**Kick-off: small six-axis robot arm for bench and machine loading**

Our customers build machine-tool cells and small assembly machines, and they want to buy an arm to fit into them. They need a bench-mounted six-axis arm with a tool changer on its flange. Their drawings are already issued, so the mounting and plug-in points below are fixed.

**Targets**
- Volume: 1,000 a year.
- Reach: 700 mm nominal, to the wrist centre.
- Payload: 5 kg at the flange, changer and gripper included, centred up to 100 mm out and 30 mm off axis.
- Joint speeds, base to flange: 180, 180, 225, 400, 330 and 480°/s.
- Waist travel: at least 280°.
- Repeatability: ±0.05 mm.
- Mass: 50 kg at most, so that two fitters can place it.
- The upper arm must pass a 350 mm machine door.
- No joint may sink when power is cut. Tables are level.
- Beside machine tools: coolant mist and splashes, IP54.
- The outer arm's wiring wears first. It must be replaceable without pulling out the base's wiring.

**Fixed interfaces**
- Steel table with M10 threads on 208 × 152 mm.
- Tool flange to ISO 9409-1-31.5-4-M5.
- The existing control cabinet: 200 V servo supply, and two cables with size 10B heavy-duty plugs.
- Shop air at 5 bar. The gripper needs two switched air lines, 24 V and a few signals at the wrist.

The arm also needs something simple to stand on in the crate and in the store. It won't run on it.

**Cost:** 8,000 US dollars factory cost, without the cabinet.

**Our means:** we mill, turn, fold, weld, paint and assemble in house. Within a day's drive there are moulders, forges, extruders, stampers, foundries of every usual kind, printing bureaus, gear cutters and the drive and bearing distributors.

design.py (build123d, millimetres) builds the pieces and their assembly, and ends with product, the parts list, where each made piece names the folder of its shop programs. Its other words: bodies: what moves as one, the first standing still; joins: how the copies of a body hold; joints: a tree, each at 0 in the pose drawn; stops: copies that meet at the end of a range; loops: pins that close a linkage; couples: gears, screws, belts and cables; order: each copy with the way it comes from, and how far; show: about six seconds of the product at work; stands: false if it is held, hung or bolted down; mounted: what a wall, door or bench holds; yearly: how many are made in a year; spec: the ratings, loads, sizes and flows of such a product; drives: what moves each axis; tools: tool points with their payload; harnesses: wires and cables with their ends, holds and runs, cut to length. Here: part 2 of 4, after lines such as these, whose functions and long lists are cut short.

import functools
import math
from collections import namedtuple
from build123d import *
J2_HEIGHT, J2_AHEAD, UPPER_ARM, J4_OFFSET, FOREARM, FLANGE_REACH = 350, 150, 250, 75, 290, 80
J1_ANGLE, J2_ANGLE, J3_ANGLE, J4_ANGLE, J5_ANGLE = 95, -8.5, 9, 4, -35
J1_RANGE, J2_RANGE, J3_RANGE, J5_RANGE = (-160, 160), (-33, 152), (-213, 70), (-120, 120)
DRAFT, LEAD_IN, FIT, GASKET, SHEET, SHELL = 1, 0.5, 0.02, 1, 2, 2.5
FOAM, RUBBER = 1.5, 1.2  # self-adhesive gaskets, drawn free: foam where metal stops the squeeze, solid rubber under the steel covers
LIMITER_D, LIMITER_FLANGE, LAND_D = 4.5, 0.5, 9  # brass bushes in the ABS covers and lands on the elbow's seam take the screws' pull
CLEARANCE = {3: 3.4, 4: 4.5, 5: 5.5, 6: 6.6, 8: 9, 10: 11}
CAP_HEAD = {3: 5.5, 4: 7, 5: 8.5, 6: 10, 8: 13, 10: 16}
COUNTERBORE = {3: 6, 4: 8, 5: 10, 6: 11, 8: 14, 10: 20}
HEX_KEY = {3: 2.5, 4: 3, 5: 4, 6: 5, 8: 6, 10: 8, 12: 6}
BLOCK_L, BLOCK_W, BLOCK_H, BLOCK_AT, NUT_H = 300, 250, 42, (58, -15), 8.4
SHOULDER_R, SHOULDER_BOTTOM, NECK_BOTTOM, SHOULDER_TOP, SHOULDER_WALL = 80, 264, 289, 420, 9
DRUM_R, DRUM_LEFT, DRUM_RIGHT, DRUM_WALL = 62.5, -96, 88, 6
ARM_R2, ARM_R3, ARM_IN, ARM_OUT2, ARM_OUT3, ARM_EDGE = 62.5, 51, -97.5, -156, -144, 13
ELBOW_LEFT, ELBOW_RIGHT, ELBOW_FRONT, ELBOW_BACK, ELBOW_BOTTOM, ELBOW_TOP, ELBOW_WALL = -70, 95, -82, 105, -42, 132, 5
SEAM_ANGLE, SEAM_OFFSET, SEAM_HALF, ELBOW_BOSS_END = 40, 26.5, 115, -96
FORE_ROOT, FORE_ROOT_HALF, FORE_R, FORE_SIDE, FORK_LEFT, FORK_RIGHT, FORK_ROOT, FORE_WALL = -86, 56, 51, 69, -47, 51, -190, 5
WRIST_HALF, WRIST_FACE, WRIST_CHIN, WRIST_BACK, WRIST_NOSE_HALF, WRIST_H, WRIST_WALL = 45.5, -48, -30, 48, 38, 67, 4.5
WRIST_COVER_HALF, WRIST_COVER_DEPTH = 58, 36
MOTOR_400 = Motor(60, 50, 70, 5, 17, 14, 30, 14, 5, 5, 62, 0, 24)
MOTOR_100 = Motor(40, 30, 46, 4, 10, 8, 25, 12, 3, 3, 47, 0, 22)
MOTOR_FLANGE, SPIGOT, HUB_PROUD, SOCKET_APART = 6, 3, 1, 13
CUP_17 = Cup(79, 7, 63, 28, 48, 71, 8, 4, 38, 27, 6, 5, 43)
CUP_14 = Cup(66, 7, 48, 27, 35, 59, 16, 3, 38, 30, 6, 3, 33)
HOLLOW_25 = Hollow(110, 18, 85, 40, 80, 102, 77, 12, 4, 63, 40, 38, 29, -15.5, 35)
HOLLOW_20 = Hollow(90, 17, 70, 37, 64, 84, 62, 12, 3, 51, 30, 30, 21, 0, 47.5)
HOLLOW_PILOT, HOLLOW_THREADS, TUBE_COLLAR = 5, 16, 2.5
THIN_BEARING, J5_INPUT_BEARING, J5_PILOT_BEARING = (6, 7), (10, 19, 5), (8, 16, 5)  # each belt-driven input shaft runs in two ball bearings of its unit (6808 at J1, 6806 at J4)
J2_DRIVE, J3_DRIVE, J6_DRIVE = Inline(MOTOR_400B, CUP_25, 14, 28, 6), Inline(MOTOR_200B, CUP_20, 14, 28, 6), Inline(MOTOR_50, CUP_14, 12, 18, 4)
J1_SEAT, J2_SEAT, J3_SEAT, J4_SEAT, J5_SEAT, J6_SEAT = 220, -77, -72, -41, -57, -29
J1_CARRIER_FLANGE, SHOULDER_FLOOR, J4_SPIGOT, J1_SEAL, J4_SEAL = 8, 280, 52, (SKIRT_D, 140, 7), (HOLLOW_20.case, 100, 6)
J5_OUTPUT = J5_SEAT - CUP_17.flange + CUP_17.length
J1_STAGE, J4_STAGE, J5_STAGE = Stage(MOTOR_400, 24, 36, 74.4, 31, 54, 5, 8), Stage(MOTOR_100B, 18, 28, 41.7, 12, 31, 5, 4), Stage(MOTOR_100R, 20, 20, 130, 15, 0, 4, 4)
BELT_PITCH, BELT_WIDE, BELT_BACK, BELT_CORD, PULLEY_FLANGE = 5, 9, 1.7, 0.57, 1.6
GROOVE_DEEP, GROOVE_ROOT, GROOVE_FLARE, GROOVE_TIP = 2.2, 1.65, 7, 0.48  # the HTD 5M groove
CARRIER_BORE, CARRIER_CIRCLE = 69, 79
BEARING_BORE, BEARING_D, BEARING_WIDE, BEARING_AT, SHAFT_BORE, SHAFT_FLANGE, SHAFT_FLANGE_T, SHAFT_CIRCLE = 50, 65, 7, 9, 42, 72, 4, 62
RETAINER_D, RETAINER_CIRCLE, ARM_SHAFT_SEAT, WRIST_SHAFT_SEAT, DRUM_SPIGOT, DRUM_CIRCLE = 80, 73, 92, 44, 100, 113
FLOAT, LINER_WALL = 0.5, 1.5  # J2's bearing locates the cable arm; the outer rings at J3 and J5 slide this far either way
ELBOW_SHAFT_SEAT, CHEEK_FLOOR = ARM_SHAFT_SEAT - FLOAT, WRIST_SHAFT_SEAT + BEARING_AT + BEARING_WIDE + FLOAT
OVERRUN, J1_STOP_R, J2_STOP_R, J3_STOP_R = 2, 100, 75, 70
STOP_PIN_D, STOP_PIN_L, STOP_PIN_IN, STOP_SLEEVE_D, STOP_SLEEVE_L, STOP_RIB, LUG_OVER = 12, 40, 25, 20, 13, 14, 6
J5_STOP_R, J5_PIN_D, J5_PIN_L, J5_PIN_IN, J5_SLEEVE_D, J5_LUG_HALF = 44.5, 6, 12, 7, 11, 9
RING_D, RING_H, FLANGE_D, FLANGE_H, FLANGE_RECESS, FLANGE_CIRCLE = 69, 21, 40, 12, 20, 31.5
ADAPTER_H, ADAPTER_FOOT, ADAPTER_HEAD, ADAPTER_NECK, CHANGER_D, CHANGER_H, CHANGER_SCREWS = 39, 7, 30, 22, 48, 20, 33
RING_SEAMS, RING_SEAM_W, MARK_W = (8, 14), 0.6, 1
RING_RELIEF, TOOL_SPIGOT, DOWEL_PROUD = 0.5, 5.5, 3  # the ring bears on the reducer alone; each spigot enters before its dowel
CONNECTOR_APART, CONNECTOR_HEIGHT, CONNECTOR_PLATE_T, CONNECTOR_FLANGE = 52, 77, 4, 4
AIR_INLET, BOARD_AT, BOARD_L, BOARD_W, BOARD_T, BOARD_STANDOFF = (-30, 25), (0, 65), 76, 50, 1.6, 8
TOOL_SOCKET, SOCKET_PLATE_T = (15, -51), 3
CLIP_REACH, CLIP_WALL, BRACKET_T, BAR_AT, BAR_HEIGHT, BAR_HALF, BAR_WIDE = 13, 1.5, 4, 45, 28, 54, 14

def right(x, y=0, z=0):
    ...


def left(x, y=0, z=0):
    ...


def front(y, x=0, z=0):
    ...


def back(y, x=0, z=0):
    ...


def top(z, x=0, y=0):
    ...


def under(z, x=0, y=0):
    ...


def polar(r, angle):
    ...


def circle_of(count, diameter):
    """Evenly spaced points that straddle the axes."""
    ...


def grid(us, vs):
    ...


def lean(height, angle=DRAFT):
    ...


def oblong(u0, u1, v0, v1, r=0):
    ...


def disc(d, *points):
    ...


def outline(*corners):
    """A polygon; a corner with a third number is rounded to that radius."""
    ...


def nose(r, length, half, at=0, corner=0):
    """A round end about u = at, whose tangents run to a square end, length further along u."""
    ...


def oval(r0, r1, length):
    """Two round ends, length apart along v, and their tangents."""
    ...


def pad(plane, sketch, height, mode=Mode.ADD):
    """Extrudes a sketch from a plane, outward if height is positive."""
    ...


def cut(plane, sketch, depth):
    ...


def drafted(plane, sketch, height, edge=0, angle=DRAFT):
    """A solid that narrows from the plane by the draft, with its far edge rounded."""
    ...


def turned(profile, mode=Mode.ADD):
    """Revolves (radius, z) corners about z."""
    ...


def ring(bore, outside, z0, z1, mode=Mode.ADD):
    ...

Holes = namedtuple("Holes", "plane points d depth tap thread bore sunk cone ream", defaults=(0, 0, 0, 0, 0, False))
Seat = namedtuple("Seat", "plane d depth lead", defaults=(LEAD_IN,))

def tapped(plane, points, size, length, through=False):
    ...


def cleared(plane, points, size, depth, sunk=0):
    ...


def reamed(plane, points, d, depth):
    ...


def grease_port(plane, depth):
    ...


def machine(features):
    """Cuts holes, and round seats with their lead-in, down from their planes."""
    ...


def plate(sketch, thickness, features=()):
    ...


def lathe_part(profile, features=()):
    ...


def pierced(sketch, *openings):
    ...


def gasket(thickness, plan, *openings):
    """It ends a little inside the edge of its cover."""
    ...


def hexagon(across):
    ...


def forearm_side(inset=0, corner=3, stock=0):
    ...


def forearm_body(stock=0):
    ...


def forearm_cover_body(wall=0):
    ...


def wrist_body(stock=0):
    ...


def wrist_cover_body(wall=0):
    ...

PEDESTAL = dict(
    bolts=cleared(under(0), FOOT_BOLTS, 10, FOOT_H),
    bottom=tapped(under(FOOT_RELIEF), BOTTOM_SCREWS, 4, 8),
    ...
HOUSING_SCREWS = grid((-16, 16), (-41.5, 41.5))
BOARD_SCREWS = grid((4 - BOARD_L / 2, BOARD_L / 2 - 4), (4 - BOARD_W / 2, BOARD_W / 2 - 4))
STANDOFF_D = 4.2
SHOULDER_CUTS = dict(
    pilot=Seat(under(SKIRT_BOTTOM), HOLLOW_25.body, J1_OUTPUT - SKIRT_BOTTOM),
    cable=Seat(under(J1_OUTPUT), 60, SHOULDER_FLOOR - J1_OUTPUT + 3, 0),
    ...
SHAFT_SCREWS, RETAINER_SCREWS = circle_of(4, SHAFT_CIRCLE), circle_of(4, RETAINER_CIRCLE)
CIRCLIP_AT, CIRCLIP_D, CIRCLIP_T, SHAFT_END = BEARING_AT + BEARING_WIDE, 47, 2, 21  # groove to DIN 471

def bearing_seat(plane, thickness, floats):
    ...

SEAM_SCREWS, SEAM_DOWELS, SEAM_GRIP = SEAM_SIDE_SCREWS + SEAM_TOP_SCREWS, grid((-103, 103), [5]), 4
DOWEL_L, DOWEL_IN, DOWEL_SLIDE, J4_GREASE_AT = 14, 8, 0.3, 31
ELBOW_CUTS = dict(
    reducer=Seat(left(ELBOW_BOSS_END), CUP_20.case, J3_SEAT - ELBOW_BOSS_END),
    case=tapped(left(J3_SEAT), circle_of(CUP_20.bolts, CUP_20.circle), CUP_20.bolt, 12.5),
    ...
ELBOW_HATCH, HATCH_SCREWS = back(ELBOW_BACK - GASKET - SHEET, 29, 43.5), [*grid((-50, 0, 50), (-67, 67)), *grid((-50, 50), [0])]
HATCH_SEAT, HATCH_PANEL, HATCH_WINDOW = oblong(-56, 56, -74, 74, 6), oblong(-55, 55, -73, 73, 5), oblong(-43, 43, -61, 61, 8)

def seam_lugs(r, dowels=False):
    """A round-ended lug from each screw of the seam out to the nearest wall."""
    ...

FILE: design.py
def make_elbow_gasket():
    half = SEAM_HALF - 0.5
    window = pierced(oblong(ELBOW_WALL - half, half - ELBOW_WALL, ELBOW_BOTTOM + ELBOW_WALL, ELBOW_TOP - ELBOW_WALL, 5), *seam_lugs(8, True))
    return gasket(FOAM, oblong(-half, half, ELBOW_BOTTOM, ELBOW_TOP, 5), window, disc(LAND_D + 0.4, *SEAM_SCREWS, *SEAM_DOWELS))


def make_elbow_hatch():
    return plate(pierced(HATCH_PANEL, disc(CLEARANCE[3], *HATCH_SCREWS)), SHEET)


def make_hatch_gasket():
    return gasket(RUBBER, HATCH_PANEL, HATCH_WINDOW, disc(CLEARANCE[3], *HATCH_SCREWS))


# ==== Forearm
FORE_COVER_SCREWS = [(-FOREARM - 45.5, 0), *grid([-266], (-46.5, 46.5)), *grid([-183], (-48.5, 48.5)), *grid([FORE_ROOT - 5.5], (-43, 43))]
CHEEK_SCREWS, CHEEK_DOWELS = grid((-177, -105), (-36, 36)), [(-166, 39), (-116, -39)]
CHEEK_DOWEL_ANGLE = math.degrees(math.atan2(CHEEK_DOWELS[1][1] - CHEEK_DOWELS[0][1], CHEEK_DOWELS[1][0] - CHEEK_DOWELS[0][0]))
CHEEK_SLOT = Pos(*CHEEK_DOWELS[1]) * SlotCenterToCenter(2 * DOWEL_SLIDE, 4 + FIT, CHEEK_DOWEL_ANGLE)  # one dowel locates the cheek, and the other clocks it in this slot
FORE_RIM, J5_MOTOR_AT = 10, J5_STAGE.centres - FOREARM
FORE_POCKET = forearm_side(FORE_RIM, 8.5)
J5_PLATE_SCREWS = grid((-18, 18), (-29, 29))
FOREARM_CUTS = dict(
    pilot=Seat(back(FORE_ROOT), HOLLOW_20.pilot, 11),
    output=tapped(back(FORE_ROOT), circle_of(HOLLOW_20.bolts, HOLLOW_20.circle), HOLLOW_20.bolt, 9),
    reducer=Seat(left(J5_SEAT, -FOREARM), CUP_17.body, FORK_LEFT - J5_SEAT + 1),
    case=tapped(left(J5_SEAT, -FOREARM), circle_of(CUP_17.bolts, CUP_17.circle), CUP_17.bolt, FORK_LEFT - J5_SEAT, True),
    motor=tapped(left(J5_SEAT, J5_MOTOR_AT), J5_PLATE_SCREWS, 4, FORK_LEFT - J5_SEAT, True),
    cover=tapped(left(-FORE_SIDE), [(-y, z) for y, z in FORE_COVER_SCREWS], 3, 7.5),
    cheek=tapped(right(FORK_RIGHT), CHEEK_SCREWS, 5, 12.5),
    dowels=reamed(right(FORK_RIGHT), CHEEK_DOWELS, 4 - FIT, DOWEL_IN),
)
J5_STOP_ANGLE = J5_RANGE[1] + OVERRUN + math.degrees(math.asin((J5_LUG_HALF + J5_SLEEVE_D / 2) / J5_STOP_R))
CHEEK_CUTS = dict(
    **bearing_seat(right(CHEEK_FLOOR, -FOREARM), CHEEK_FLOOR - FORK_RIGHT, True),
    stops=reamed(left(FORK_RIGHT, -FOREARM), [polar(-J5_STOP_R, way * J5_STOP_ANGLE) for way in (1, -1)], J5_PIN_D - FIT, J5_PIN_IN),
    screws=cleared(right(CHEEK_FLOOR), CHEEK_SCREWS, 5, CHEEK_FLOOR - FORK_RIGHT),
    dowels=reamed(right(CHEEK_FLOOR), CHEEK_DOWELS[:1], 4 + FIT, CHEEK_FLOOR - FORK_RIGHT + 1),
    clip=tapped(right(CHEEK_FLOOR), [(-182, CLIP_REACH)], 4, CHEEK_FLOOR - FORK_RIGHT, True),
    earth=tapped(right(CHEEK_FLOOR), [(-240, 30)], 4, CHEEK_FLOOR - FORK_RIGHT, True),
    cover=tapped(right(FORE_SIDE), FORE_COVER_SCREWS, 3, 7.5),
)


@functools.cache
def forearm_room():
    """The J5 motor's box, its window, and the cored opening of J4"""
    y0, y1, half = FORK_ROOT + FORE_WALL, FORE_ROOT - 10, FORE_ROOT_HALF - FORE_WALL
    upper = [(y1, 29, 3), (-112, 29, 5), (-122, 36, 5), (-122, half - 0.8, 3), (-160, half - 1.8, 3), (-160, 36, 5), (-170, 29, 5), (y0, 29, 3)]
    with BuildPart() as part:
        pad(right(FORK_LEFT), outline((y0, 2.4 - half), (y1, -half), (y1, half), (y0, half - 2.4)), 76)
        fillet(part.edges(), 4)
        pad(right(20), outline(*upper, *((y, -z, r) for y, z, r in upper[::-1])), 40)
        pad(right(J5_SEAT - 6, J5_MOTOR_AT), oblong(-24, 24, -22, 22, 4), 20)
        pad(back(y1 - 3), disc(HOLLOW_20.pilot - 5), 22)
    return part.part


def make_forearm():
    with BuildPart() as part:
        add(forearm_body())
        add(forearm_room(), mode=Mode.SUBTRACT)
        cut(right(J5_SEAT), FORE_POCKET, 20)
        machine(FOREARM_CUTS.values())
    return part.part


def cheek_blank(stock=0):
    with BuildPart() as part:
        add(drafted(right(FORK_RIGHT - stock), forearm_side(), FORE_SIDE - FORK_RIGHT + 2 * stock))
        add(drafted(right(FORE_SIDE + 5), oblong(-176, -106, -25, 25, 10), -30, angle=2), mode=Mode.SUBTRACT)  # cable window
    return part.part


def make_cheek():
    with BuildPart() as part:
        add(cheek_blank())
        pad(right(CHEEK_FLOOR), FORE_POCKET, 20, Mode.SUBTRACT)
        machine(CHEEK_CUTS.values())
        cut(CHEEK_CUTS["dowels"].plane, CHEEK_SLOT, CHEEK_CUTS["dowels"].depth)
    return part.part


COVER_GRIP, SCALLOP_R = 3, 6


def scalloped(body, lugs, radius, wall=0):
    """A cover's body less a scallop for each screw; lugs: (u, v, the way to the edge)."""
    with BuildPart() as part:
        add(body)
        for u, v, angle in lugs:
            scallop = Pos(u, v) * Rot(Z=angle) * nose(radius + wall, 16, radius + wall)
            add(drafted(top(40), scallop, (-1 if wall else COVER_GRIP) - 40), mode=Mode.SUBTRACT)
        if not wall:
            cut(top(COVER_GRIP), disc(LIMITER_D, *(lug[:2] for lug in lugs)), COVER_GRIP)
    return part.part


def forearm_cover_form(wall=0):
    lugs = [(u, v, angle) for (u, v), angle in zip(FORE_COVER_SCREWS, (180, -90, 90, -90, 90, 0, 0))]
    return scalloped(forearm_cover_body(wall), lugs, SCALLOP_R, wall / 2)


def make_forearm_cover():
    with BuildPart() as part:
        add(forearm_cover_form())
        add(forearm_cover_form(SHELL), mode=Mode.SUBTRACT)
    return part.part


def make_forearm_gasket():
    return gasket(FOAM, forearm_side(), forearm_side(FORE_RIM + 0.5, 8.5), disc(LIMITER_D + 0.5, *FORE_COVER_SCREWS))


# ==== Wrist
WRIST_COVER_SCREWS, VALVE_PLATE_SCREWS = grid((-38.5, 38.5), (-22, 22)), grid([0], (-49, 49))
SOCKET_SCREWS = [(-13.5, 5.5), (13.5, -5.5)]
AIR_PORTS = grid((-27, -13), (-44.5, -55))
J6_WINDOW, J6_WINDOW_DEPTH = oblong(-21, 21, -21, 21, 5.2), 8
WRIST_CUTS = dict(
    reducer=Seat(front(WRIST_FACE), CUP_14.case, J6_SEAT - WRIST_FACE),
    case=tapped(front(J6_SEAT), circle_of(CUP_14.bolts, CUP_14.circle), CUP_14.bolt, 8),
    mounts=tapped(front(WRIST_FACE), grid((-37, 37), (-29, 29)), 4, 8),
    chin=tapped(front(WRIST_CHIN), grid((-37.5, 37.5), [-53]), 3, 4),
    ports=tapped(front(WRIST_CHIN), AIR_PORTS, 5, 8, True),
    socket=Holes(front(WRIST_CHIN), [TOOL_SOCKET], 13, 8),
    plate=tapped(front(WRIST_CHIN, *TOOL_SOCKET), SOCKET_SCREWS, 3, 8, True),
    body=Seat(left(-WRIST_HALF), CUP_17.body + 3, WRIST_HALF + J5_OUTPUT - 2, 0),
    pilot=Seat(left(J5_OUTPUT - 2), CUP_17.output, 2),
    output=cleared(left(J5_OUTPUT), circle_of(CUP_17.out_bolts, CUP_17.out_circle), CUP_17.out_bolt, 9),
    spots=Holes(right(J5_OUTPUT + 8.5), circle_of(CUP_17.out_bolts, CUP_17.out_circle), CLEARANCE[5], 2, bore=COUNTERBORE[5], sunk=1),
    flange=Seat(right(WRIST_HALF), SHAFT_FLANGE + 1, WRIST_HALF - WRIST_SHAFT_SEAT, 0),
    spigot=Seat(right(WRIST_SHAFT_SEAT), BEARING_BORE, 9),
    shaft=tapped(right(WRIST_SHAFT_SEAT), SHAFT_SCREWS, 3, 8, True),
    cover=tapped(back(WRIST_BACK), WRIST_COVER_SCREWS, 3, 7.5),
    valve=tapped(back(WRIST_BACK), VALVE_PLATE_SCREWS, 3, 7, True),
    upper=tapped(top(WRIST_NOSE_HALF + 0.5, y=-41), [(0, 0)], 4, 6, True)._replace(bore=10, sunk=0.7),
    lower=tapped(under(-WRIST_NOSE_HALF - 0.5, y=-41), [(0, 0)], 4, 6, True)._replace(bore=10, sunk=0.7),
)


@functools.cache
def wrist_room():
    """The room of the J6 motor and the valve"""
    half, y0, y1 = WRIST_HALF - WRIST_WALL - 1, WRIST_CHIN + 8, WRIST_BACK - 7
    with BuildPart() as part:
        pad(right(-half), outline((y0, -59), (y1, -59.5), (y1, 56), (-8, 51), (y0, 39)), 2 * half)
        fillet(part.edges().filter_by(Axis.X, reverse=True), 3)
        cut(right(WRIST_SHAFT_SEAT), disc(SHAFT_FLANGE + 4), 8)
        cut(left(-WRIST_HALF), disc(CUP_17.body + 12), 12)
        cut(left(-WRIST_HALF), disc(42), WRIST_HALF + J5_OUTPUT + 8.5)
        cut(back(WRIST_BACK), disc(10, *WRIST_COVER_SCREWS), 13)
        pad(back(y1 - 2), oblong(-33, 33, -44, 44, 3), 16)
        pad(front(y0 + 1), oblong(-19, 19, -19, 19, 5), 12)
        pad(front(J6_SEAT - 2), disc(CUP_14.case - 4), 25)
    return part.part


def make_wrist_body():
    with BuildPart() as part:
        add(wrist_body())
        add(wrist_room(), mode=Mode.SUBTRACT)
        cut(front(J6_SEAT), J6_WINDOW, J6_WINDOW_DEPTH)
        machine(WRIST_CUTS.values())
    return part.part


def wrist_cover_form(wall=0):
    return scalloped(wrist_cover_body(wall), [(u, v, 0 if u > 0 else 180) for u, v in WRIST_COVER_SCREWS], 4.2, wall / 2)


def make_wrist_cover():
    with BuildPart() as part:
        add(wrist_cover_form())
        add(wrist_cover_form(SHELL), mode=Mode.SUBTRACT)
    return part.part


def make_wrist_gasket():
    wide, half = WRIST_HALF - 1, WRIST_COVER_HALF
    return gasket(FOAM, oblong(-wide, wide, -half, half, 5), oblong(-31, 31, 5 - half, half - 5, 4), disc(LIMITER_D + 0.5, *WRIST_COVER_SCREWS))


SOCKET_THREAD = Holes(top(SOCKET_PLATE_T), [(0, 0)], 11, SOCKET_PLATE_T, 12, SOCKET_PLATE_T)  # M12 x 1 for the tool socket


def make_socket_plate():
    return plate(pierced(oblong(-19, 19, -11, 11, 5), disc(CLEARANCE[3], *SOCKET_SCREWS)), SOCKET_PLATE_T, [SOCKET_THREAD])


RING_LAND = CUP_14.case / 2 - 0.3
RING_PROFILE = [(CUP_14.body / 2, LEAD_IN), (CUP_14.body / 2 + LEAD_IN, 0), (RING_LAND, 0), (RING_LAND + RING_RELIEF, RING_RELIEF), (RING_D / 2, RING_RELIEF),
                (RING_D / 2, RING_H - 1), (RING_D / 2 - 1, RING_H), (CUP_14.body / 2, RING_H)]
RING_GROOVES = [(RING_D - RING_SEAM_W, z, z + RING_SEAM_W) for z in RING_SEAMS]
Scribe = namedtuple("Scribe", "height start end depth")
RING_MARK, FLANGE_MARK = Scribe(RING_H, 22, 36, 0.3), Scribe(6, 22.6, 26, 2.4)  # in line at J6's zero
RING_HOLES = cleared(top(RING_H), WRIST_CUTS["case"].points, CUP_14.bolt, RING_H, 2)
FLANGE_PROFILE = [(0, -2), (23.5, -2), (23.5, 5), (22.5, 6), ((FLANGE_D - FIT) / 2, 6),
                  ((FLANGE_D - FIT) / 2, FLANGE_H - LEAD_IN), (FLANGE_D / 2 - LEAD_IN, FLANGE_H), (0, FLANGE_H)]
FLANGE_CUTS = dict(
    pilot=Seat(under(-2), CUP_14.output, 2),
    recess=Seat(top(FLANGE_H), FLANGE_RECESS, 6),
    tool=tapped(top(FLANGE_H), circle_of(4, FLANGE_CIRCLE), 5, 8)._replace(depth=9.8),
    pin=reamed(top(FLANGE_H), [(FLANGE_CIRCLE / 2, 0)], 5, 7),
    grease=grease_port(top(FLANGE_H - 6), 6),
    output=cleared(top(FLANGE_H), [polar(CUP_14.out_circle / 2, way * a) for way in (1, -1) for a in (75, 105, 165)], CUP_14.out_bolt, FLANGE_H, 7),
)
TOOL_ADAPTER_PROFILE = [(0, -TOOL_SPIGOT), (FLANGE_RECESS / 2 - 1, -TOOL_SPIGOT), ((FLANGE_RECESS - FIT) / 2, 1 - TOOL_SPIGOT), ((FLANGE_RECESS - FIT) / 2, 0), (20.5, 0), (20.5, ADAPTER_FOOT), (ADAPTER_NECK / 2, ADAPTER_FOOT),
                        (ADAPTER_NECK / 2, ADAPTER_HEAD), (24.5, ADAPTER_HEAD), (24.5, ADAPTER_H - LEAD_IN), (24, ADAPTER_H), (0, ADAPTER_H)]
TOOL_ADAPTER_CUTS = dict(
    screws=cleared(under(0), FLANGE_CUTS["tool"].points, 5, ADAPTER_FOOT),
    pin=Holes(under(0), FLANGE_CUTS["pin"].points, 5 + FIT, DOWEL_PROUD + 0.5, cone=6.2),
    access=Holes(top(ADAPTER_H), FLANGE_CUTS["tool"].points, 9, ADAPTER_H - ADAPTER_HEAD),
    recess=Seat(top(ADAPTER_H), 16, TOOL_SPIGOT + 0.5),
    dowel=reamed(top(ADAPTER_H), [(0, CHANGER_SCREWS / 2)], 4 - FIT, 5),
    changer=tapped(top(ADAPTER_H), grid((-CHANGER_SCREWS / 2, CHANGER_SCREWS / 2), [0]), 4, ADAPTER_H - ADAPTER_HEAD, True),
)
TOOL_PIN_SLOT = Pos(FLANGE_CIRCLE / 2, 0) * SlotCenterToCenter(2 * DOWEL_SLIDE, TOOL_ADAPTER_CUTS["pin"].d)  # the spigot centres the adapter, and the flange's pin clocks it in this slot


def scribed(profile, features, mark):
    with BuildPart() as part:
        turned(profile)
        machine(features)
        cut(top(mark.height, y=mark.start), oval(MARK_W / 2, MARK_W / 2, mark.end - mark.start), mark.depth)
    return part.part


def make_wrist_ring():
    with BuildPart() as part:
        add(scribed(RING_PROFILE, [RING_HOLES], RING_MARK))
        for d, z0, z1 in RING_GROOVES:
            ring(d, RING_D + 1, z0, z1, Mode.SUBTRACT)
    return part.part


def make_tool_flange():
    return scribed(FLANGE_PROFILE, FLANGE_CUTS.values(), FLANGE_MARK)


def make_tool_adapter():
    pin = TOOL_ADAPTER_CUTS["pin"]
    with BuildPart() as part:
        turned(TOOL_ADAPTER_PROFILE)
        cut(pin.plane, TOOL_PIN_SLOT, pin.depth)
        machine(TOOL_ADAPTER_CUTS.values())
    return part.part


MARK_TICKS, INDEX_TICKS, MARK_FROM, MARK_HALF, LABEL_T = range(-10, 11, 5), [0], -1, 3, 0.8


def flat_mark(ticks):
    with BuildPart() as part:
        pad(Plane.XY, oblong(ticks[0] - 4, ticks[-1] + 4, -MARK_HALF, MARK_HALF, 1), LABEL_T)
        for u in ticks:
            cut(top(LABEL_T), oblong(u - 0.1, u + 0.1, MARK_FROM, MARK_HALF), 0.3)
    return part.part


def make_zero_mark():
    return flat_mark(MARK_TICKS)


def make_index_mark():
    return flat_mark(INDEX_TICKS)


def make_rating_plate():
    return plate(oblong(-31, 31, -10, 10, 1), LABEL_T)


Strip = namedtuple("Strip", "radius wide")
DRUM_STRIP, ELBOW_STRIP, WAIST_STRIP, STRIP_ARC, STRIP_T = Strip(DRUM_R, 5), Strip(ARM_R3, 5), Strip(SHOULDER_R - 1, 18), 22, 0.6
STRIP_TICKS = [STRIP_ARC / 2 + 4 * k for k in range(-2, 3)]


def rolled_mark(strip):
    axis = Axis((0, 0, -strip.radius), (0, 1, 0))
    with BuildPart() as part:
        revolve(Plane.YZ * oblong(0, strip.wide, 0, STRIP_T), axis, STRIP_ARC)
        for angle in STRIP_TICKS:
            cut(Plane(Pos(axis.position) * Rot(Y=angle)).offset(strip.radius + STRIP_T), oblong(-0.1, 0.1, 0.5, strip.wide - 0.5), 0.3)
    return part.part


def make_drum_mark():
    return rolled_mark(DRUM_STRIP)


def make_elbow_mark():
    return rolled_mark(ELBOW_STRIP)


def make_waist_mark():
    return rolled_mark(WAIST_STRIP)


# ==== Adapters, carriers, motor plates, pulleys and cable tubes
def adapter_profile(drive):
    motor, reducer, case, seal, t, step = drive.motor.pilot / 2, drive.cup.pilot / 2, drive.cup.case / 2 - 0.1, drive.seal / 2, drive.thick, SPIGOT + 0.2
    lip = step + drive.seal_wide
    return [(seal - 2, lip), (seal, lip), (seal, step + LEAD_IN), (seal + LEAD_IN, step), (motor, step), (motor, LEAD_IN), (motor + LEAD_IN, 0), (case - LEAD_IN, 0), (case, LEAD_IN),
            (case, t - LEAD_IN), (case - LEAD_IN, t), (reducer + 2, t), (reducer + 2, t - 1.2), (reducer, t - 1.2), (reducer, t - step), (seal - 2, t - step)]


def adapter_holes(drive):
    return [cleared(under(0), circle_of(drive.cup.bolts, drive.cup.circle), drive.cup.bolt, drive.thick),
            tapped(under(0), circle_of(4, drive.motor.circle), drive.motor.bolt, drive.thick, True)]


def make_j2_adapter():
    return lathe_part(adapter_profile(J2_DRIVE), adapter_holes(J2_DRIVE))


def make_j3_adapter():
    return lathe_part(adapter_profile(J3_DRIVE), adapter_holes(J3_DRIVE))


def make_j6_adapter():
    return lathe_part(adapter_profile(J6_DRIVE), adapter_holes(J6_DRIVE))


Carrier = namedtuple("Carrier", "profile seat plate slot slot_from")
J1_PLATE_SCREWS, J4_PLATE_SCREWS = ([polar(CARRIER_CIRCLE / 2, a) for a in angles] for angles in ((60, 120, 240, 300), (-42, 42, 105)))
J1_CARRIER = Carrier(
    [(CARRIER_BORE / 2, HOLLOW_PILOT + 0.2), (HOLLOW_25.pilot / 2, HOLLOW_PILOT + 0.2), (HOLLOW_25.pilot / 2, LEAD_IN), (HOLLOW_25.pilot / 2 + LEAD_IN, 0), (HOLLOW_25.case / 2 - 0.05, 0),
     (HOLLOW_25.case / 2 - 0.05, J1_CARRIER_FLANGE - LEAD_IN), (HOLLOW_25.case / 2 - LEAD_IN, J1_CARRIER_FLANGE), (45, J1_CARRIER_FLANGE), (45, J1_STAGE.plate_at), (CARRIER_BORE / 2, J1_STAGE.plate_at)],
    cleared(under(0), PEDESTAL["case"].points, HOLLOW_25.bolt, J1_CARRIER_FLANGE), tapped(top(J1_STAGE.plate_at), J1_PLATE_SCREWS, 4, 9.5), 58, 24)
J4_CARRIER = Carrier(
    [(21, -4), (J4_SPIGOT / 2 - LEAD_IN, -4), ((J4_SPIGOT - FIT) / 2, -3.5), ((J4_SPIGOT - FIT) / 2, 0), (43.5, 0), (43.5, J4_STAGE.plate_at), (CARRIER_BORE / 2, J4_STAGE.plate_at), (CARRIER_BORE / 2, 4), (21, 4)],
    cleared(top(4), ELBOW_CUTS["roll"].points, HOLLOW_20.bolt, 4), tapped(top(J4_STAGE.plate_at), J4_PLATE_SCREWS, 4, 9.5), 42, 4)


def carrier(c):
    with BuildPart() as part:
        turned(c.profile)
        pad(top(c.slot_from), oblong(0, 60, -c.slot / 2, c.slot / 2), 60, Mode.SUBTRACT)  # the belt's way out
        machine([c.seat, c.plate])
    return part.part


def make_j1_carrier():
    return carrier(J1_CARRIER)


def make_j4_carrier():
    return carrier(J4_CARRIER)


def motor_plate_holes(stage, at):
    return [tapped(top(stage.plate), [(u + at, v) for u, v in circle_of(4, stage.motor.circle)], stage.motor.bolt, stage.plate, True)]


J1_PLATE_HOLES = motor_plate_holes(J1_STAGE, J1_STAGE.centres)
J4_PLATE_HOLES = motor_plate_holes(J4_STAGE, J4_STAGE.centres)
J5_PLATE_HOLES = motor_plate_holes(J5_STAGE, 0)


def tension_slots(stage, points):
    with BuildSketch() as sketch:
        with Locations(*points):
            SlotCenterToCenter(stage.slack, CLEARANCE[4])
    return sketch.sketch


def keyhole(d):
    """The harness's hole in a motor plate, open to the edge so that the plate comes off the harness."""
    return disc(d) + oblong(-50, 0, -8, 8)


def make_j1_motor_plate():
    shape = outline((-45, -42, 20), (108, -42, 12), (108, 42, 12), (-45, 42, 20))
    return plate(pierced(shape, keyhole(32), disc(MOTOR_400.pilot + 0.3, (J1_STAGE.centres, 0)), tension_slots(J1_STAGE, J1_PLATE_SCREWS)), J1_STAGE.plate, J1_PLATE_HOLES)


def make_j4_motor_plate():
    shape = outline((-28, -43.5, 8), (30, -43.5, 8), (64, -26, 4), (64, 26, 4), (30, 45, 8), (-28, 45, 8))
    return plate(pierced(shape, keyhole(28), disc(MOTOR_100.pilot + 0.3, (J4_STAGE.centres, 0)), tension_slots(J4_STAGE, J4_PLATE_SCREWS)), J4_STAGE.plate, J4_PLATE_HOLES)


def make_j5_motor_plate():
    return plate(pierced(oblong(-27, 27, -36, 36, 5), disc(MOTOR_100.pilot + 0.3), tension_slots(J5_STAGE, J5_PLATE_SCREWS)), J5_STAGE.plate, J5_PLATE_HOLES)


def pulley_radius(teeth):
    return teeth * BELT_PITCH / (2 * math.pi) - BELT_CORD


def groove_form(teeth):
    """One side of the groove on +x: the root's centre, both ends of the flank, the tip radius's centre, and where that meets the rim."""
    r = pulley_radius(teeth)
    root, along, across = Vector(r - GROOVE_DEEP + GROOVE_ROOT, 0), Vector(polar(1, GROOVE_FLARE)), Vector(polar(1, GROOVE_FLARE + 90))
    beside = root + across * (GROOVE_ROOT + GROOVE_TIP)
    corner = beside + along * (math.sqrt((r - GROOVE_TIP) ** 2 - beside.dot(across) ** 2) - beside.dot(along))
    return root, root + across * GROOVE_ROOT, corner - across * GROOVE_TIP, corner, corner.normalized() * r


def toothed(teeth):
    r, step = pulley_radius(teeth), 360 / teeth
    _, low, high, _, rim = groove_form(teeth)
    with BuildSketch() as sketch:
        with BuildLine():
            for k in range(teeth):
                a, b, c, d, e, f = (Vector(p.X, side * p.Y).rotate(Axis.Z, k * step) for side in (-1, 1) for p in (low, high, rim)[::side])
                RadiusArc(a, b, -GROOVE_TIP)
                Line(b, c)
                ThreePointArc(c, polar(r - GROOVE_DEEP, k * step), d)
                Line(d, e)
                RadiusArc(e, f, -GROOVE_TIP)
                RadiusArc(f, a.rotate(Axis.Z, step), -r)
        make_face()
    return sketch.sketch


def grooves(teeth, z0, z1):
    """Puts a toothed rim, with a lead-in for the belt, in the place of the plain one."""
    r = pulley_radius(teeth)
    core = 2 * (r - GROOVE_DEEP) - 1
    ring(core, 2 * r + 1, z0, z1, Mode.SUBTRACT)
    pad(top(z0), pierced(toothed(teeth), disc(core - 1)), z1 - z0)
    turned([(r - LEAD_IN, z1), (r + LEAD_IN, z1 - 2 * LEAD_IN), (r + LEAD_IN, z1)], Mode.SUBTRACT)


def keyway_top(motor):
    return motor.shaft / 2 + 0.46 * motor.key  # DIN 6885


def keyway(motor, z0, z1):
    pad(top(z0), oblong(0, keyway_top(motor), -motor.key / 2, motor.key / 2), z1 - z0, Mode.SUBTRACT)


def motor_pulley_profile(stage):
    r, bore, length = pulley_radius(stage.small), stage.motor.shaft / 2, stage.motor.seat + HUB_PROUD
    return [(bore, 0.3), (bore + 0.3, 0), (r + 2, 0), (r + 2, PULLEY_FLANGE), (r, PULLEY_FLANGE), (r, length - LEAD_IN), (r - LEAD_IN, length), (bore + 0.3, length), (bore, length - 0.3)]


def motor_pulley(stage):
    length = stage.motor.seat + HUB_PROUD
    with BuildPart() as part:
        turned(motor_pulley_profile(stage))
        grooves(stage.small, PULLEY_FLANGE, length)
        keyway(stage.motor, 0, length)
    return part.part


def make_j1_motor_pulley():
    return motor_pulley(J1_STAGE)


def make_j4_motor_pulley():
    return motor_pulley(J4_STAGE)


def make_wrist_pulley():
    return motor_pulley(J5_STAGE)


Wheel = namedtuple("Wheel", "profile holes teeth start end")


def wheel(stage, unit, shaft_end):
    """The pulley that sits over the end of a hollow input shaft."""
    r, bore, seat, start, end = pulley_radius(stage.large), unit.bore / 2 - 0.5, unit.shaft / 2, stage.belt_at - 0.5, stage.belt_at + BELT_WIDE + 1.5
    profile = [(bore, shaft_end), (seat, shaft_end), (seat, shaft_end - 3.5), (seat + LEAD_IN, shaft_end - 4), (seat + 3, shaft_end - 4), (seat + 3, start - PULLEY_FLANGE),
               (r + 2, start - PULLEY_FLANGE), (r + 2, start), (r, start), (r, end - LEAD_IN), (r - LEAD_IN, end), (bore, end)]
    return Wheel(profile, cleared(top(end), circle_of(6, (unit.shaft + unit.bore) / 2), 3, end - shaft_end), stage.large, start, end)


J1_WHEEL, J4_WHEEL = wheel(J1_STAGE, HOLLOW_25, -HOLLOW_25.shaft_from), wheel(J4_STAGE, HOLLOW_20, FORE_ROOT + HOLLOW_20.shaft_to - J4_SEAT)


def input_pulley(w):
    with BuildPart() as part:
        turned(w.profile)
        grooves(w.teeth, w.start, w.end)
        machine([w.holes])
    return part.part


def make_j1_pulley():
    return input_pulley(J1_WHEEL)


def make_j4_pulley():
    return input_pulley(J4_WHEEL)


def tube_profile(unit, length):
    """The outside, then the inside, of a liner that keeps the harness off the input shaft."""
    root = unit.bore / 2 - 1
    end = root - lean(length, 0.55)
    return [(root + 9, 0), (root + 9, TUBE_COLLAR), (root, TUBE_COLLAR), (end, length)], [(end - 1.3, length), (root - 1.3, 1.3), (root, 0)]


def tube_holes(unit):
    return cleared(top(TUBE_COLLAR), circle_of(2, unit.bore + 8), 3, TUBE_COLLAR)


J1_TUBE, J4_TUBE = tube_profile(HOLLOW_25, 92), tube_profile(HOLLOW_20, 82)


def make_j1_cable_tube():
    return lathe_part(sum(J1_TUBE, []), [tube_holes(HOLLOW_25)])


def make_j4_cable_tube():
    return lathe_part(sum(J4_TUBE, []), [tube_holes(HOLLOW_20)])


# ==== Brackets
# foot: drawn from the leg's outer face; leg: (across, height); clips: tapped holes in the leg, for a clip and an earth screw
Angle = namedtuple("Angle", "foot leg wide clips")
BEND_END = 2 * BRACKET_T
SHOULDER_BRACKET_AT = -17

SHOULDER_BRACKET = Angle(pierced(oblong(BEND_END, 27, -16, 16), disc(CLEARANCE[4], *((u + SHOULDER_BRACKET_AT, v) for u, v in SHOULDER_CUTS["output"].points if u > 35))),
                         outline((-16, BEND_END), (16, BEND_END), (16, 30), (-42, 110, 4), (-58, 110, 4), (-58, 88, 4), (-16, 30)), 32,
                         tapped(left(0), [(-50, 102), (-28, 68)], 4, BRACKET_T, True))
VALVE_SCREWS, WRIST_EARTH = grid((-6, 6), [-33]), tapped(top(SHEET), [(0, 32)], 4, SHEET, True)


def angle_bracket(a):
    with BuildPart() as part:
        pad(Plane.XY, a.foot, BRACKET_T)
        pad(left(0), a.leg, -BRACKET_T)
        revolve(right(BEND_END) * oblong(-a.wide / 2, a.wide / 2, 0, BRACKET_T), Axis((BEND_END, 0, BEND_END), (0, 1, 0)), 90)
        machine([a.clips])
    return part.part


def make_shoulder_bracket():
    return angle_bracket(SHOULDER_BRACKET)


def make_valve_plate():
    waist, tie_holes = [oblong(way * 5, way * 15, -12, 12, 2) for way in (-1, 1)], disc(4, (0, -6), (0, 6))
    return plate(pierced(oblong(-11, 11, -53, 53, 3), *waist, disc(CLEARANCE[3], *VALVE_PLATE_SCREWS, *VALVE_SCREWS), tie_holes), SHEET, [WRIST_EARTH])


# ==== Servo motors: the mounting face is at z = 0, the shaft points to +z and the sockets to +y or to the rear
def motor_outline(m, relieved=True):
    with BuildSketch() as sketch:
        Rectangle(m.frame, m.frame)
        Circle(0.675 * m.frame, mode=Mode.INTERSECT)
        if relieved:
            add([Rot(Z=a) * nose(CAP_HEAD[m.bolt] / 2 + 0.6, 12, 16, m.circle / 2) for a in (45, 135, 225, 315)], mode=Mode.SUBTRACT)
    return sketch.sketch


def make_motor_case(m):
    with BuildPart() as part:
        pad(top(0), motor_outline(m, False), -MOTOR_FLANGE)
        pad(top(0), motor_outline(m), -m.body)
        pad(top(0), disc(m.pilot - FIT), SPIGOT)
        ring(0, 0.88 * m.frame, 8 - m.body, -8, Mode.SUBTRACT)
        ring(0, m.frame / 2, 2 - m.body, -2, Mode.SUBTRACT)
        ring(0, m.journal + 1, -m.body, SPIGOT, Mode.SUBTRACT)
        machine([cleared(top(0), circle_of(4, m.circle), m.bolt, MOTOR_FLANGE)])
    return part.part


def make_motor_stator(m):
    with BuildPart() as part:
        ring(m.frame / 2 + 1, 0.88 * m.frame, 12 - m.body, -12)
        ring(m.frame / 2 + 4, 0.8 * m.frame, 9 - m.body, -9)
    return part.part


def make_motor_bearing(m):
    return make_sleeve(m.journal + 0.06, m.frame / 2, 6)


def shaft_end(m, plane):
    """A journal, a keyed seat behind a shoulder, and a centre thread."""
    pad(plane, disc(m.journal), m.reach - m.seat)
    pad(plane, disc(m.shaft - FIT / 2), m.reach)
    pad(plane.offset(m.reach - m.seat + 2), oblong(m.shaft / 2 - 0.6 * m.key, m.shaft, -m.key / 2, m.key / 2), m.seat - 4, Mode.SUBTRACT)
    machine([Holes(plane.offset(m.reach), [(0, 0)], m.centre_bolt, 12)])


def make_motor_rotor(m):
    with BuildPart() as part:
        ring(0, m.journal, -m.body - m.brake - 6, 0)
        ring(0, m.journal + 4, 8.05 - m.body, -8.05)
        ring(0, m.frame / 2, 12 - m.body, -12)
        ring(0, m.frame / 2, -m.body - m.brake - 3, -m.body - m.brake - 2)  # code disc
        if m.brake:
            ring(0, 0.7 * m.frame, -m.body - 10, -m.body - 6)  # friction disc
        shaft_end(m, top(0))
    return part.part


def make_motor_brake(m):
    with BuildPart() as part:
        pad(top(-m.body), motor_outline(m), -m.brake)
        ring(0, m.journal + 1, -m.body - m.brake, -m.body, Mode.SUBTRACT)
        ring(0, 0.75 * m.frame, -m.body - 10.2, -m.body - 5.8, Mode.SUBTRACT)
    return part.part


def motor_socket(m, side):
    end, x = -m.body - m.brake - m.encoder, side * SOCKET_APART / 2
    return under(end, x) if m.rear_sockets else back(m.frame / 2, x, end + 9)


def make_motor_encoder(m):
    start = -m.body - m.brake
    with BuildPart() as part:
        pad(top(start), disc(0.9 * m.frame), -m.encoder)
        fillet(part.edges().sort_by(Axis.Z)[0], 3)
        pad(top(start), oblong(-12, 12, 0, m.frame / 2, 1), -m.encoder)
        ring(0, m.journal + 1, start - 7, start, Mode.SUBTRACT)
        ring(0, m.frame / 2 + 2, start - 4, start, Mode.SUBTRACT)
        for side, long in ((-1, 10.3 if m.brake else 7.3), (1, 13.3)):  # Micro-Fit sockets: power, encoder
            cut(motor_socket(m, side), oblong(-3.65, 3.65, -long / 2, long / 2), 6.2)
    return part.part


def make_key(m):
    return plate(oblong(0, m.key, -m.key / 2, m.key / 2), m.seat - 4)


# ==== Strain wave reducers
def race(r, z, size):
    """The square section, standing on a corner, in which crossed rollers run."""
    return [(r - size, z), (r, z - size), (r + size, z), (r, z + size)]


def cup_race(c, play=0):
    return race((c.output + c.body) / 4, c.length - SPIGOT - c.out_bolt / 2 - 1.5, c.out_bolt / 2 + play)


def cup_output(c):
    points = FLANGE_CUTS["output"].points if c is CUP_14 else circle_of(c.out_bolts, c.out_circle)
    return Holes(top(c.length), points, c.out_bolt, c.out_bolt + 5)


J5_BEARINGS_AT, J5_GREASE = (0.5 - J5_INPUT_BEARING[2], CUP_17.length - CUP_17.out_bolt - 6), Holes(under(-SPIGOT), [(-19.5, 0)], 4, SPIGOT + 0.5)


def make_cup_case(c, closed=False):
    """Circular spline and outer race; the input face is at z = 0 and the output toward +z."""
    with BuildPart() as part:
        ring(0, c.case - FIT, 0, c.flange)
        ring(0, c.body - FIT, 0, c.length - SPIGOT)
        ring(0, c.pilot - FIT, -SPIGOT, 0)
        ring(0, c.gear + 0.1, 0.5, c.length, Mode.SUBTRACT)
        if closed:
            ring(0, J5_INPUT_BEARING[1] + 8, J5_BEARINGS_AT[0] - 0.8, 0)
            ring(0, J5_INPUT_BEARING[1], J5_BEARINGS_AT[0], 1, Mode.SUBTRACT)
            ring(0, J5_INPUT_BEARING[1] - 3, J5_BEARINGS_AT[0] - 1, 1, Mode.SUBTRACT)
            machine([J5_GREASE])
        else:
            ring(0, c.pilot - 8, -SPIGOT, 1, Mode.SUBTRACT)
        ring(0, (c.output + c.body) / 2 + 0.1, c.length - c.out_bolt - 6.1, c.length, Mode.SUBTRACT)
        turned(cup_race(c), Mode.SUBTRACT)
        machine([cleared(top(c.flange), circle_of(c.bolts, c.circle), c.bolt, c.flange)])
    return part.part


def make_cup_rollers(c):
    return lathe_part(cup_race(c))


def make_cup_flexspline(c):
    hole, boss = min(c.out_circle - 11, 21), c.length - c.out_bolt - 6
    with BuildPart() as part:
        ring(c.gear - 1.6, c.gear, 1.5, boss)
        ring(hole, (c.output + c.body) / 2, boss, c.length - SPIGOT)
        ring(hole, c.output - FIT, boss, c.length)
        turned(cup_race(c, 0.05), Mode.SUBTRACT)
        machine([cup_output(c)])
    return part.part


def make_wave_generator(drive):
    m = drive.motor
    start = m.reach - m.seat - drive.thick
    with BuildPart() as part:
        ring(m.shaft, m.shaft + 10, start, start + m.seat + HUB_PROUD)
        ring(m.shaft, drive.cup.gear - 1.7, 2, 2 + drive.cup.flange)
        keyway(m, start, start + m.seat + HUB_PROUD)
    return part.part


def make_j5_wave_generator():
    with BuildPart() as part:
        ring(0, CUP_17.gear - 1.7, 2, 9)
        ring(0, J5_INPUT_BEARING[0] + 2, 0.55, 9)
        ring(0, J5_PILOT_BEARING[0] + 2, 9, J5_BEARINGS_AT[1] - 0.05)
        ring(0, J5_PILOT_BEARING[0], 9, J5_BEARINGS_AT[1] + J5_PILOT_BEARING[2])
        shaft_end(MOTOR_100, under(CUP_17.flange))
    return part.part


def make_input_bearing(bore, outside, wide):  # drawn as one ring
    return make_sleeve(bore + 0.06, outside, wide)


def thin_bearing(h):
    return h.journal, h.journal + 2 * THIN_BEARING[0], THIN_BEARING[1]


def thin_bearings_at(h):
    """In the flexspline's cover, and in the circular spline's."""
    return (-HOLLOW_PILOT, h.length - 4.5 - THIN_BEARING[1]) if h.shaft_from < 0 else (-0.5, h.length - THIN_BEARING[1])


def hollow_race(h, play=0):
    return race(h.body / 2, h.flange / 2 + 1, 3.5 + play)


def hollow_holes(h):
    """Threads of the circular spline, the cable tube and the input shaft, and the way in for grease."""
    fed_at_flange = h.shaft_from < 0
    return dict(body=Holes(top(h.length), circle_of(HOLLOW_THREADS, h.body_circle), h.bolt, 12),
                tube=Holes(top(h.length) if fed_at_flange else under(-HOLLOW_PILOT), tube_holes(h).points, 3, 4),
                grease=Holes(top(h.length), [(27.5, 0)], 4, 4) if fed_at_flange else Holes(right(h.body / 2, z=J4_GREASE_AT), [(0, 0)], 3, (h.body - h.gear) / 2 + 1),
                shaft=Holes(under(h.shaft_from) if fed_at_flange else top(h.shaft_to), circle_of(6, (h.shaft + h.bore) / 2), 3, 9))


def make_hollow_flexspline(h):
    """Hat, outer race and cover; the flange's face is at z = 0."""
    with BuildPart() as part:
        ring(h.body + 0.1, h.case - FIT, 0, h.flange)
        ring(h.gear - 1.6, h.case - FIT, 0, 1.5)
        ring(h.gear - 1.6, h.gear, 0, thin_bearings_at(h)[1] - 1)
        ring(h.gear - 1.6, h.pilot - FIT, -1, 0)
        _, seat, wide = thin_bearing(h)
        ring(seat if h.shaft_from < 0 else h.bore - 1.9, h.pilot - FIT, -HOLLOW_PILOT, -1)
        ring(seat, seat + 4, -HOLLOW_PILOT, thin_bearings_at(h)[0] + wide)
        turned(hollow_race(h), Mode.SUBTRACT)
        machine([cleared(top(h.flange), circle_of(h.bolts, h.circle), h.bolt, h.flange)] + ([] if h.shaft_from < 0 else [hollow_holes(h)["tube"]]))
    return part.part


def make_hollow_spline(h):
    with BuildPart() as part:
        ring(h.gear + 0.1, h.body - FIT, 2, h.length)
        seat = thin_bearing(h)[1]
        ring(h.bore - 1.9 if h.shaft_from < 0 else seat, h.body - FIT, h.length - 4, h.length)
        ring(seat, seat + 4, thin_bearings_at(h)[1], h.length)
        turned(hollow_race(h, 0.05), Mode.SUBTRACT)
        machine([hollow_holes(h)[name] for name in ["body", "grease"] + ["tube"] * (h.shaft_from < 0)])
    return part.part


def make_hollow_rollers(h):
    return lathe_part(hollow_race(h))


def make_hollow_wave_generator(h):
    with BuildPart() as part:
        ring(h.bore, h.shaft - FIT, h.shaft_from, h.shaft_to)
        first, second = thin_bearings_at(h)
        ring(h.bore, h.journal - FIT, max(first, h.shaft_from), second + THIN_BEARING[1] - LEAD_IN)
        ring(h.bore, h.journal + 2.5, first + THIN_BEARING[1] + 0.05, second - 0.05)
        ring(h.bore, h.gear - 1.7, second - 11, second - 2)
        machine([hollow_holes(h)["shaft"]])
    return part.part


def make_belt(stage):  # teeth left off
    large, small = pulley_radius(stage.large), pulley_radius(stage.small)
    return plate(Rot(Z=-90) * pierced(oval(large + BELT_BACK, small + BELT_BACK, stage.centres), oval(large, small, stage.centres)), BELT_WIDE)


# ==== Standard parts
@functools.cache
def make_sleeve(bore, outside, length):
    """Washers, spacers and buffers."""
    with BuildPart() as part:
        ring(bore, outside, 0, length)
    return part.part


def screw(d, length, head, key):
    tip, crown = 0.12 * d, head[-1][1]
    with BuildPart() as part:
        turned([(0, -length), (d / 2 - tip, -length), (d / 2, tip - length), *head, (0, crown)])
        cut(top(crown), hexagon(key), 0.45 * d)
    return part.part


@functools.cache
def make_cap_screw(d, length):
    r = CAP_HEAD[d] / 2
    return screw(d, length, [(d / 2, 0), (r, 0), (r, 0.9 * d), (r - 0.1 * d, d)], HEX_KEY[d])


@functools.cache
def make_button_screw(d, length):
    return screw(d, length, [(d / 2, 0), (0.95 * d, 0), (0.95 * d, 0.1 * d), (0.75 * d, 0.38 * d), (0.42 * d, 0.55 * d)], 0.63 * d)


@functools.cache
def make_sunk_screw(d, length):
    return screw(d, length, [(d / 2, -0.62 * d), (1.12 * d, 0)], 0.66 * d)


@functools.cache
def make_tapping_screw(d, length):
    return screw(d, length, [(d / 2, 0), (0.95 * d, 0), (0.95 * d, 0.4 * d), (0.6 * d, 0.72 * d)], d / 2)


@functools.cache
def make_plug(d, length):
    return screw(d, length, [(d / 2, 0)], d / 2)


@functools.cache
def make_nut(d, across, height):
    return plate(pierced(hexagon(across), disc(d)), height)


@functools.cache
def make_dowel(d, length):
    r = (d + FIT / 2) / 2
    return lathe_part([(0, 0), (r - 0.4, 0), (r, 0.4), (r, length - 0.4), (r - 0.4, length), (0, length)])


def make_stop_pin():
    with BuildPart() as part:
        add(make_dowel(STOP_PIN_D, STOP_PIN_L))
        machine([Seat(top(STOP_PIN_L), 6, 10)])  # the thread that draws it
    return part.part


def make_limiter():
    """Its foot stands on the casting, and its flange holds the cover."""
    r, grip = LIMITER_D / 2 + 0.04, GASKET + COVER_GRIP
    return lathe_part([(1.6, 0), (r - 0.1, 0), (r, GASKET), (r, grip), (3.25, grip), (3.25, grip + LIMITER_FLANGE), (1.6, grip + LIMITER_FLANGE)])


def make_shaft_liner():
    """It keeps the harness off the steel of a hollow shaft."""
    r, bore, start, end = SHAFT_BORE / 2 + 0.04, SHAFT_BORE / 2 - LINER_WALL, -5, SHAFT_END + LINER_WALL
    return lathe_part([(bore, start, 1), (r - 0.3, start), (r, start + 1), (r, SHAFT_END), (r + 3, SHAFT_END), (r + 3, end), (bore, end, 3)])


@functools.cache
def make_lip_seal(shaft, outside, wide):
    r, rim = shaft / 2 - 0.15, outside / 2 + 0.12
    return lathe_part([(r + 1, 0), (rim, 0), (rim, wide), (rim - 1.2, wide), (rim - 1.2, 1.2), (r + 2, 1.2), (r + 1.4, wide - 1), (r, wide - 1), (r, wide - 2)])


@functools.cache
def make_o_ring(bore):
    with BuildPart() as part:
        Torus(bore / 2 + 0.75, 0.75)
    return part.part


def make_bearing_ring(seat, play):  # balls left off
    r = (BEARING_BORE + BEARING_D) / 4 + play
    land = seat / 2 + math.copysign(2.2, r - seat / 2)
    half = [(seat / 2, 0), (land, 0), (land, 0.6), (r, 0.6), (r, 2)]
    return lathe_part([*half, (r - 1.5, BEARING_WIDE / 2), *((u, BEARING_WIDE - z) for u, z in half[::-1])])


STANDOFF_THREAD = Holes(top(BOARD_STANDOFF), [(0, 0)], 3, 5.5)


def make_standoff():  # its clinch groove is left off
    return plate(disc(STANDOFF_D), BOARD_STANDOFF, [STANDOFF_THREAD])


def make_circlip():  # its lugs, which sweep 60.8 across, are left off
    return plate(pierced(disc(CIRCLIP_D + 10), disc(CIRCLIP_D), oblong(-2, 2, 0, 40), disc(2.5, (-4.5, 25.6), (4.5, 25.6))), CIRCLIP_T)


def clip_eye(d):
    return Pos(CLIP_REACH, 0, d / 2 + CLIP_WALL)


@functools.cache
def make_clip(d):
    """A P-clip: its screw is on z, and the harness runs along y."""
    eye = front(5, CLIP_REACH, d / 2 + CLIP_WALL)
    with BuildPart() as part:
        pad(Plane.XY, pierced(nose(5, CLIP_REACH, 5), disc(CLEARANCE[4])), CLIP_WALL)
        pad(eye, disc(d + 2 * CLIP_WALL - 0.1), 10)
        pad(eye, disc(d), 10, Mode.SUBTRACT)
    return part.part


def make_tie_mount():
    with BuildPart() as part:
        pad(Plane.XY, oblong(-8, 8, -7, 7, 1.5), 8)
        cut(top(8), oblong(-4.2, 4.2, -8, 8), 5)
        pad(right(-9), oblong(-3, 3, 3, 5.5), 18, Mode.SUBTRACT)
        machine([cleared(top(3), [(0, 0)], 4, 3)])
    return part.part


# ==== Connectors, air and tool
LEVER_PIVOT, INSERT_BACK = (22, 14), -10


def make_connector_housing():
    with BuildPart() as part:
        pad(Plane.XY, pierced(oblong(-21.5, 21.5, -46.5, 46.5, 4), disc(CLEARANCE[4], *HOUSING_SCREWS)), CONNECTOR_FLANGE)
        pad(Plane.XY, oblong(-21.5, 21.5, -36.5, 36.5, 4), 27)
        for way in (-1, 1):
            pad(right(-25, way * LEVER_PIVOT[0], LEVER_PIVOT[1]), disc(5), 50)
        cut(top(27), oblong(-17.5, 17.5, -33, 33, 2), 27)
    return part.part


def make_connector_insert():
    with BuildPart() as part:
        pad(top(INSERT_BACK), oblong(-17, 17, -25, 25, 2), 42)
        pad(top(18), oblong(-17.5, 17.5, -33, 33, 2), 4)
        pad(top(22), disc(5.5, *grid((-13.5, 13.5), (-28.5, 28.5))), 8)
        cut(top(32), disc(2.8, *grid([4.8 * (k - 2.5) for k in range(6)], [6 * (k - 3) for k in range(7)])), 6)
    return part.part


def make_connector_lever():
    """Its pivot is the x axis."""
    with BuildPart() as part:
        pad(right(-23.5), pierced(outline((-6, -5, 4), (6, -5, 4), (15.7, 6, 2), (15.7, 21, 2), (9, 15, 3), (0, 25, 3), (-7, 21, 3)), disc(5)), 47)
        cut(top(30), oblong(-22, 22, -10, 14.6), 40)
        pad(right(-12), oblong(15, 25, 15, 20, 2), 24)
    return part.part


def make_air_inlet():
    with BuildPart() as part:
        pad(Plane.XY, hexagon(17), 9)
        turned([(0, -16), (4.5, -16), (4.5, -10), (6, -10), (6, 15), (5, 15), (5, 18), (7, 18), (7, 32), (0, 32)])
        ring(0, 2.5, -16, 32, Mode.SUBTRACT)
        ring(0, 6, 20, 32, Mode.SUBTRACT)
    return part.part


def make_air_elbow():  # the elbow and the barbed nipple behind it are two fittings
    """Its outlet points to -y."""
    with BuildPart() as part:
        turned([(0, -13), (1.6, -13), (1.6, -7), (2.5, -7), (2.5, 0), (3.8, 0), (3.8, 3), (3, 3), (3, 12), (0, 12)])
        pad(front(0, z=8.5), disc(5), 4)
        pad(front(-3.5, z=8.5), disc(7.6), 7.5)
        ring(0, 2, -13, 10, Mode.SUBTRACT)
        pad(front(0, z=8.5), disc(1.6), 11, Mode.SUBTRACT)
    return part.part


VALVE_PORTS, VALVE_SOCKET, VALVE_INLET, VALVE_DEEP, VALVE_TOP = grid((-26, -17), [-36]), (-20, -35), -24, 12, -24


def make_valve():
    """It lies on the valve plate at z = 0, and vents along the harness's way."""
    with BuildPart() as part:
        pad(Plane.XY, oblong(-31, 27, -42, VALVE_TOP, 1), VALVE_DEEP)
        pad(top(VALVE_DEEP), disc(3.2, *VALVE_PORTS), 4)
        pad(back(VALVE_TOP, VALVE_INLET, VALVE_DEEP / 2), disc(3.2), 4)
        cut(under(0, *VALVE_SOCKET), oblong(-4.1, 4.1, -2.4, 2.4), 5)  # JST PH socket
        machine([Holes(under(0), [(u, -v) for u, v in VALVE_SCREWS], 3, 8)])
    return part.part


def make_tool_socket():
    with BuildPart() as part:
        turned([(5, -10), (6, -10), (6, 0), (8.5, 0), (8.5, 2), (7.2, 2), (7.2, 11), (6, 11), (6, 2), (5, 2)])
    return part.part


def make_tool_socket_insert():
    with BuildPart() as part:
        turned([(0, -10), (5, -10), (5, 2), (6, 2), (6, 10), (0, 10)])
        cut(top(10), disc(1.2, (0, 0), *circle_of(7, 7)), 5)
    return part.part


CHANGER_PORT = Plane(Rot(Z=28) * right(CHANGER_D / 2 - 1, z=11).location)
CHANGER_CLIP = Plane(Rot(Z=-28) * right(CHANGER_D / 2 - 1, z=9).location)
CHANGER_THREADS = [Holes(CHANGER_PORT, [(0, 0)], 5, 6), Holes(CHANGER_CLIP, [(0, 0)], 4, 6)]


def make_tool_changer():
    with BuildPart() as part:
        turned([(0, -TOOL_SPIGOT), (8 - LEAD_IN, -TOOL_SPIGOT), (8 - FIT, LEAD_IN - TOOL_SPIGOT), (8 - FIT, 0), (CHANGER_D / 2, 0), (CHANGER_D / 2, CHANGER_H, 1), (9, CHANGER_H), (9, CHANGER_H + 18, 3.5), (0, CHANGER_H + 18)])
        pad(top(CHANGER_H), disc(3.5, (7, -14), (-7, 14)), 8)  # guide pins
        with Locations(top(CHANGER_H + 8)):
            with PolarLocations(7.5, 3, -90):
                Sphere(2.8)  # locking balls
        cut(top(CHANGER_H), disc(5, *grid((-14, 14), (-13, 13))), 6)
        cut(top(CHANGER_H), disc(3.5, *grid((-13.5, 13.5), (-7, 7)), (0, -18)), 6)
        cut(top(CHANGER_H), oblong(-1.5, 1.5, 20, 25), 5)
        for plane in (CHANGER_PORT, CHANGER_CLIP):
            pad(plane, oblong(-8, 8, -5.5, 5.5), 2, Mode.SUBTRACT)
        cut(top(CHANGER_H), oblong(-12, 12, -30, -21.5), CHANGER_H)
        machine([cleared(top(CHANGER_H), TOOL_ADAPTER_CUTS["changer"].points, 4, CHANGER_H, 7), *CHANGER_THREADS, Seat(under(0, y=CHANGER_SCREWS / 2), 4 + FIT, DOWEL_PROUD + 1)])
    return part.part


def make_changer_contacts():
    with BuildPart() as part:
        pad(front(-21.5), oblong(-10, 10, 4, CHANGER_H - 1, 1), 4)
        pad(front(-25.5), disc(2.5, *grid((-8, 8), [7])), 6)
        pad(front(-31.5), disc(4.5, *grid((-8, 8), [7])), 2.5)
    return part.part


def make_changer_fitting():
    return lathe_part([(1, -4), (2.5, -4), (2.5, 0), (4.5, 0), (4.5, 11), (2, 11), (2, 2), (1, 2)])


HOLDER_PEGS = [(-23.25, 0), (23.25, -12)]  # of the AA cell holder


def make_battery_board():
    return plate(pierced(oblong(-BOARD_L / 2, BOARD_L / 2, -BOARD_W / 2, BOARD_W / 2), disc(3.2, *BOARD_SCREWS), disc(2.64, *HOLDER_PEGS)), BOARD_T)


BASE = Pos(0, 0, BLOCK_H + NUT_H)
SHOULDER = BASE * Rot(Z=J1_ANGLE - 90)
ARM = SHOULDER * Pos(0, -J2_AHEAD, J2_HEIGHT) * Rot(X=J2_ANGLE)
ELBOW = ARM * Pos(0, 0, UPPER_ARM) * Rot(X=J3_ANGLE)
FORE = ELBOW * Pos(0, 0, J4_OFFSET) * Rot(Y=J4_ANGLE)
WRIST = FORE * Pos(0, -FOREARM, 0) * Rot(X=J5_ANGLE)
FLIP = Rot(X=180)


def on(frame, plane, lift=0):
    return frame * plane.location * Pos(0, 0, lift)


def up(height):
    return Pos(0, 0, height)


def each(frame, points, lift=0):
    return [frame * Pos(u, v, lift) for u, v in points]


def over(frame, holes, lift=0):
    """Where the heads of the screws in these holes bear."""
    return each(on(frame, holes.plane), holes.points, lift - holes.sunk)


# ==== Places of the drives and covers
J1_UNIT, J1_OUT = (frame * up(J1_SEAT + J1_CARRIER_FLANGE) for frame in (BASE, SHOULDER))
J1_IN = J1_UNIT * FLIP
J1_PLATE = J1_IN * up(J1_STAGE.plate_at + J1_STAGE.plate)
J1_MOTOR = J1_PLATE * Pos(J1_STAGE.centres, 0) * FLIP * Rot(Z=180)
J2_MOTOR = on(SHOULDER, SHOULDER_CUTS["case"].plane) * Rot(Z=90)
J2_UNIT = J2_MOTOR * up(J2_DRIVE.thick)
J3_MOTOR = on(ELBOW, ELBOW_CUTS["case"].plane) * Rot(Z=90)
J3_UNIT = J3_MOTOR * up(J3_DRIVE.thick)
J4_UNIT, J4_OUT = on(ELBOW, back(FORE_ROOT, z=J4_OFFSET)), on(FORE, back(FORE_ROOT))
J4_IN = on(ELBOW, back(J4_SEAT, z=J4_OFFSET)) * Rot(Z=180)
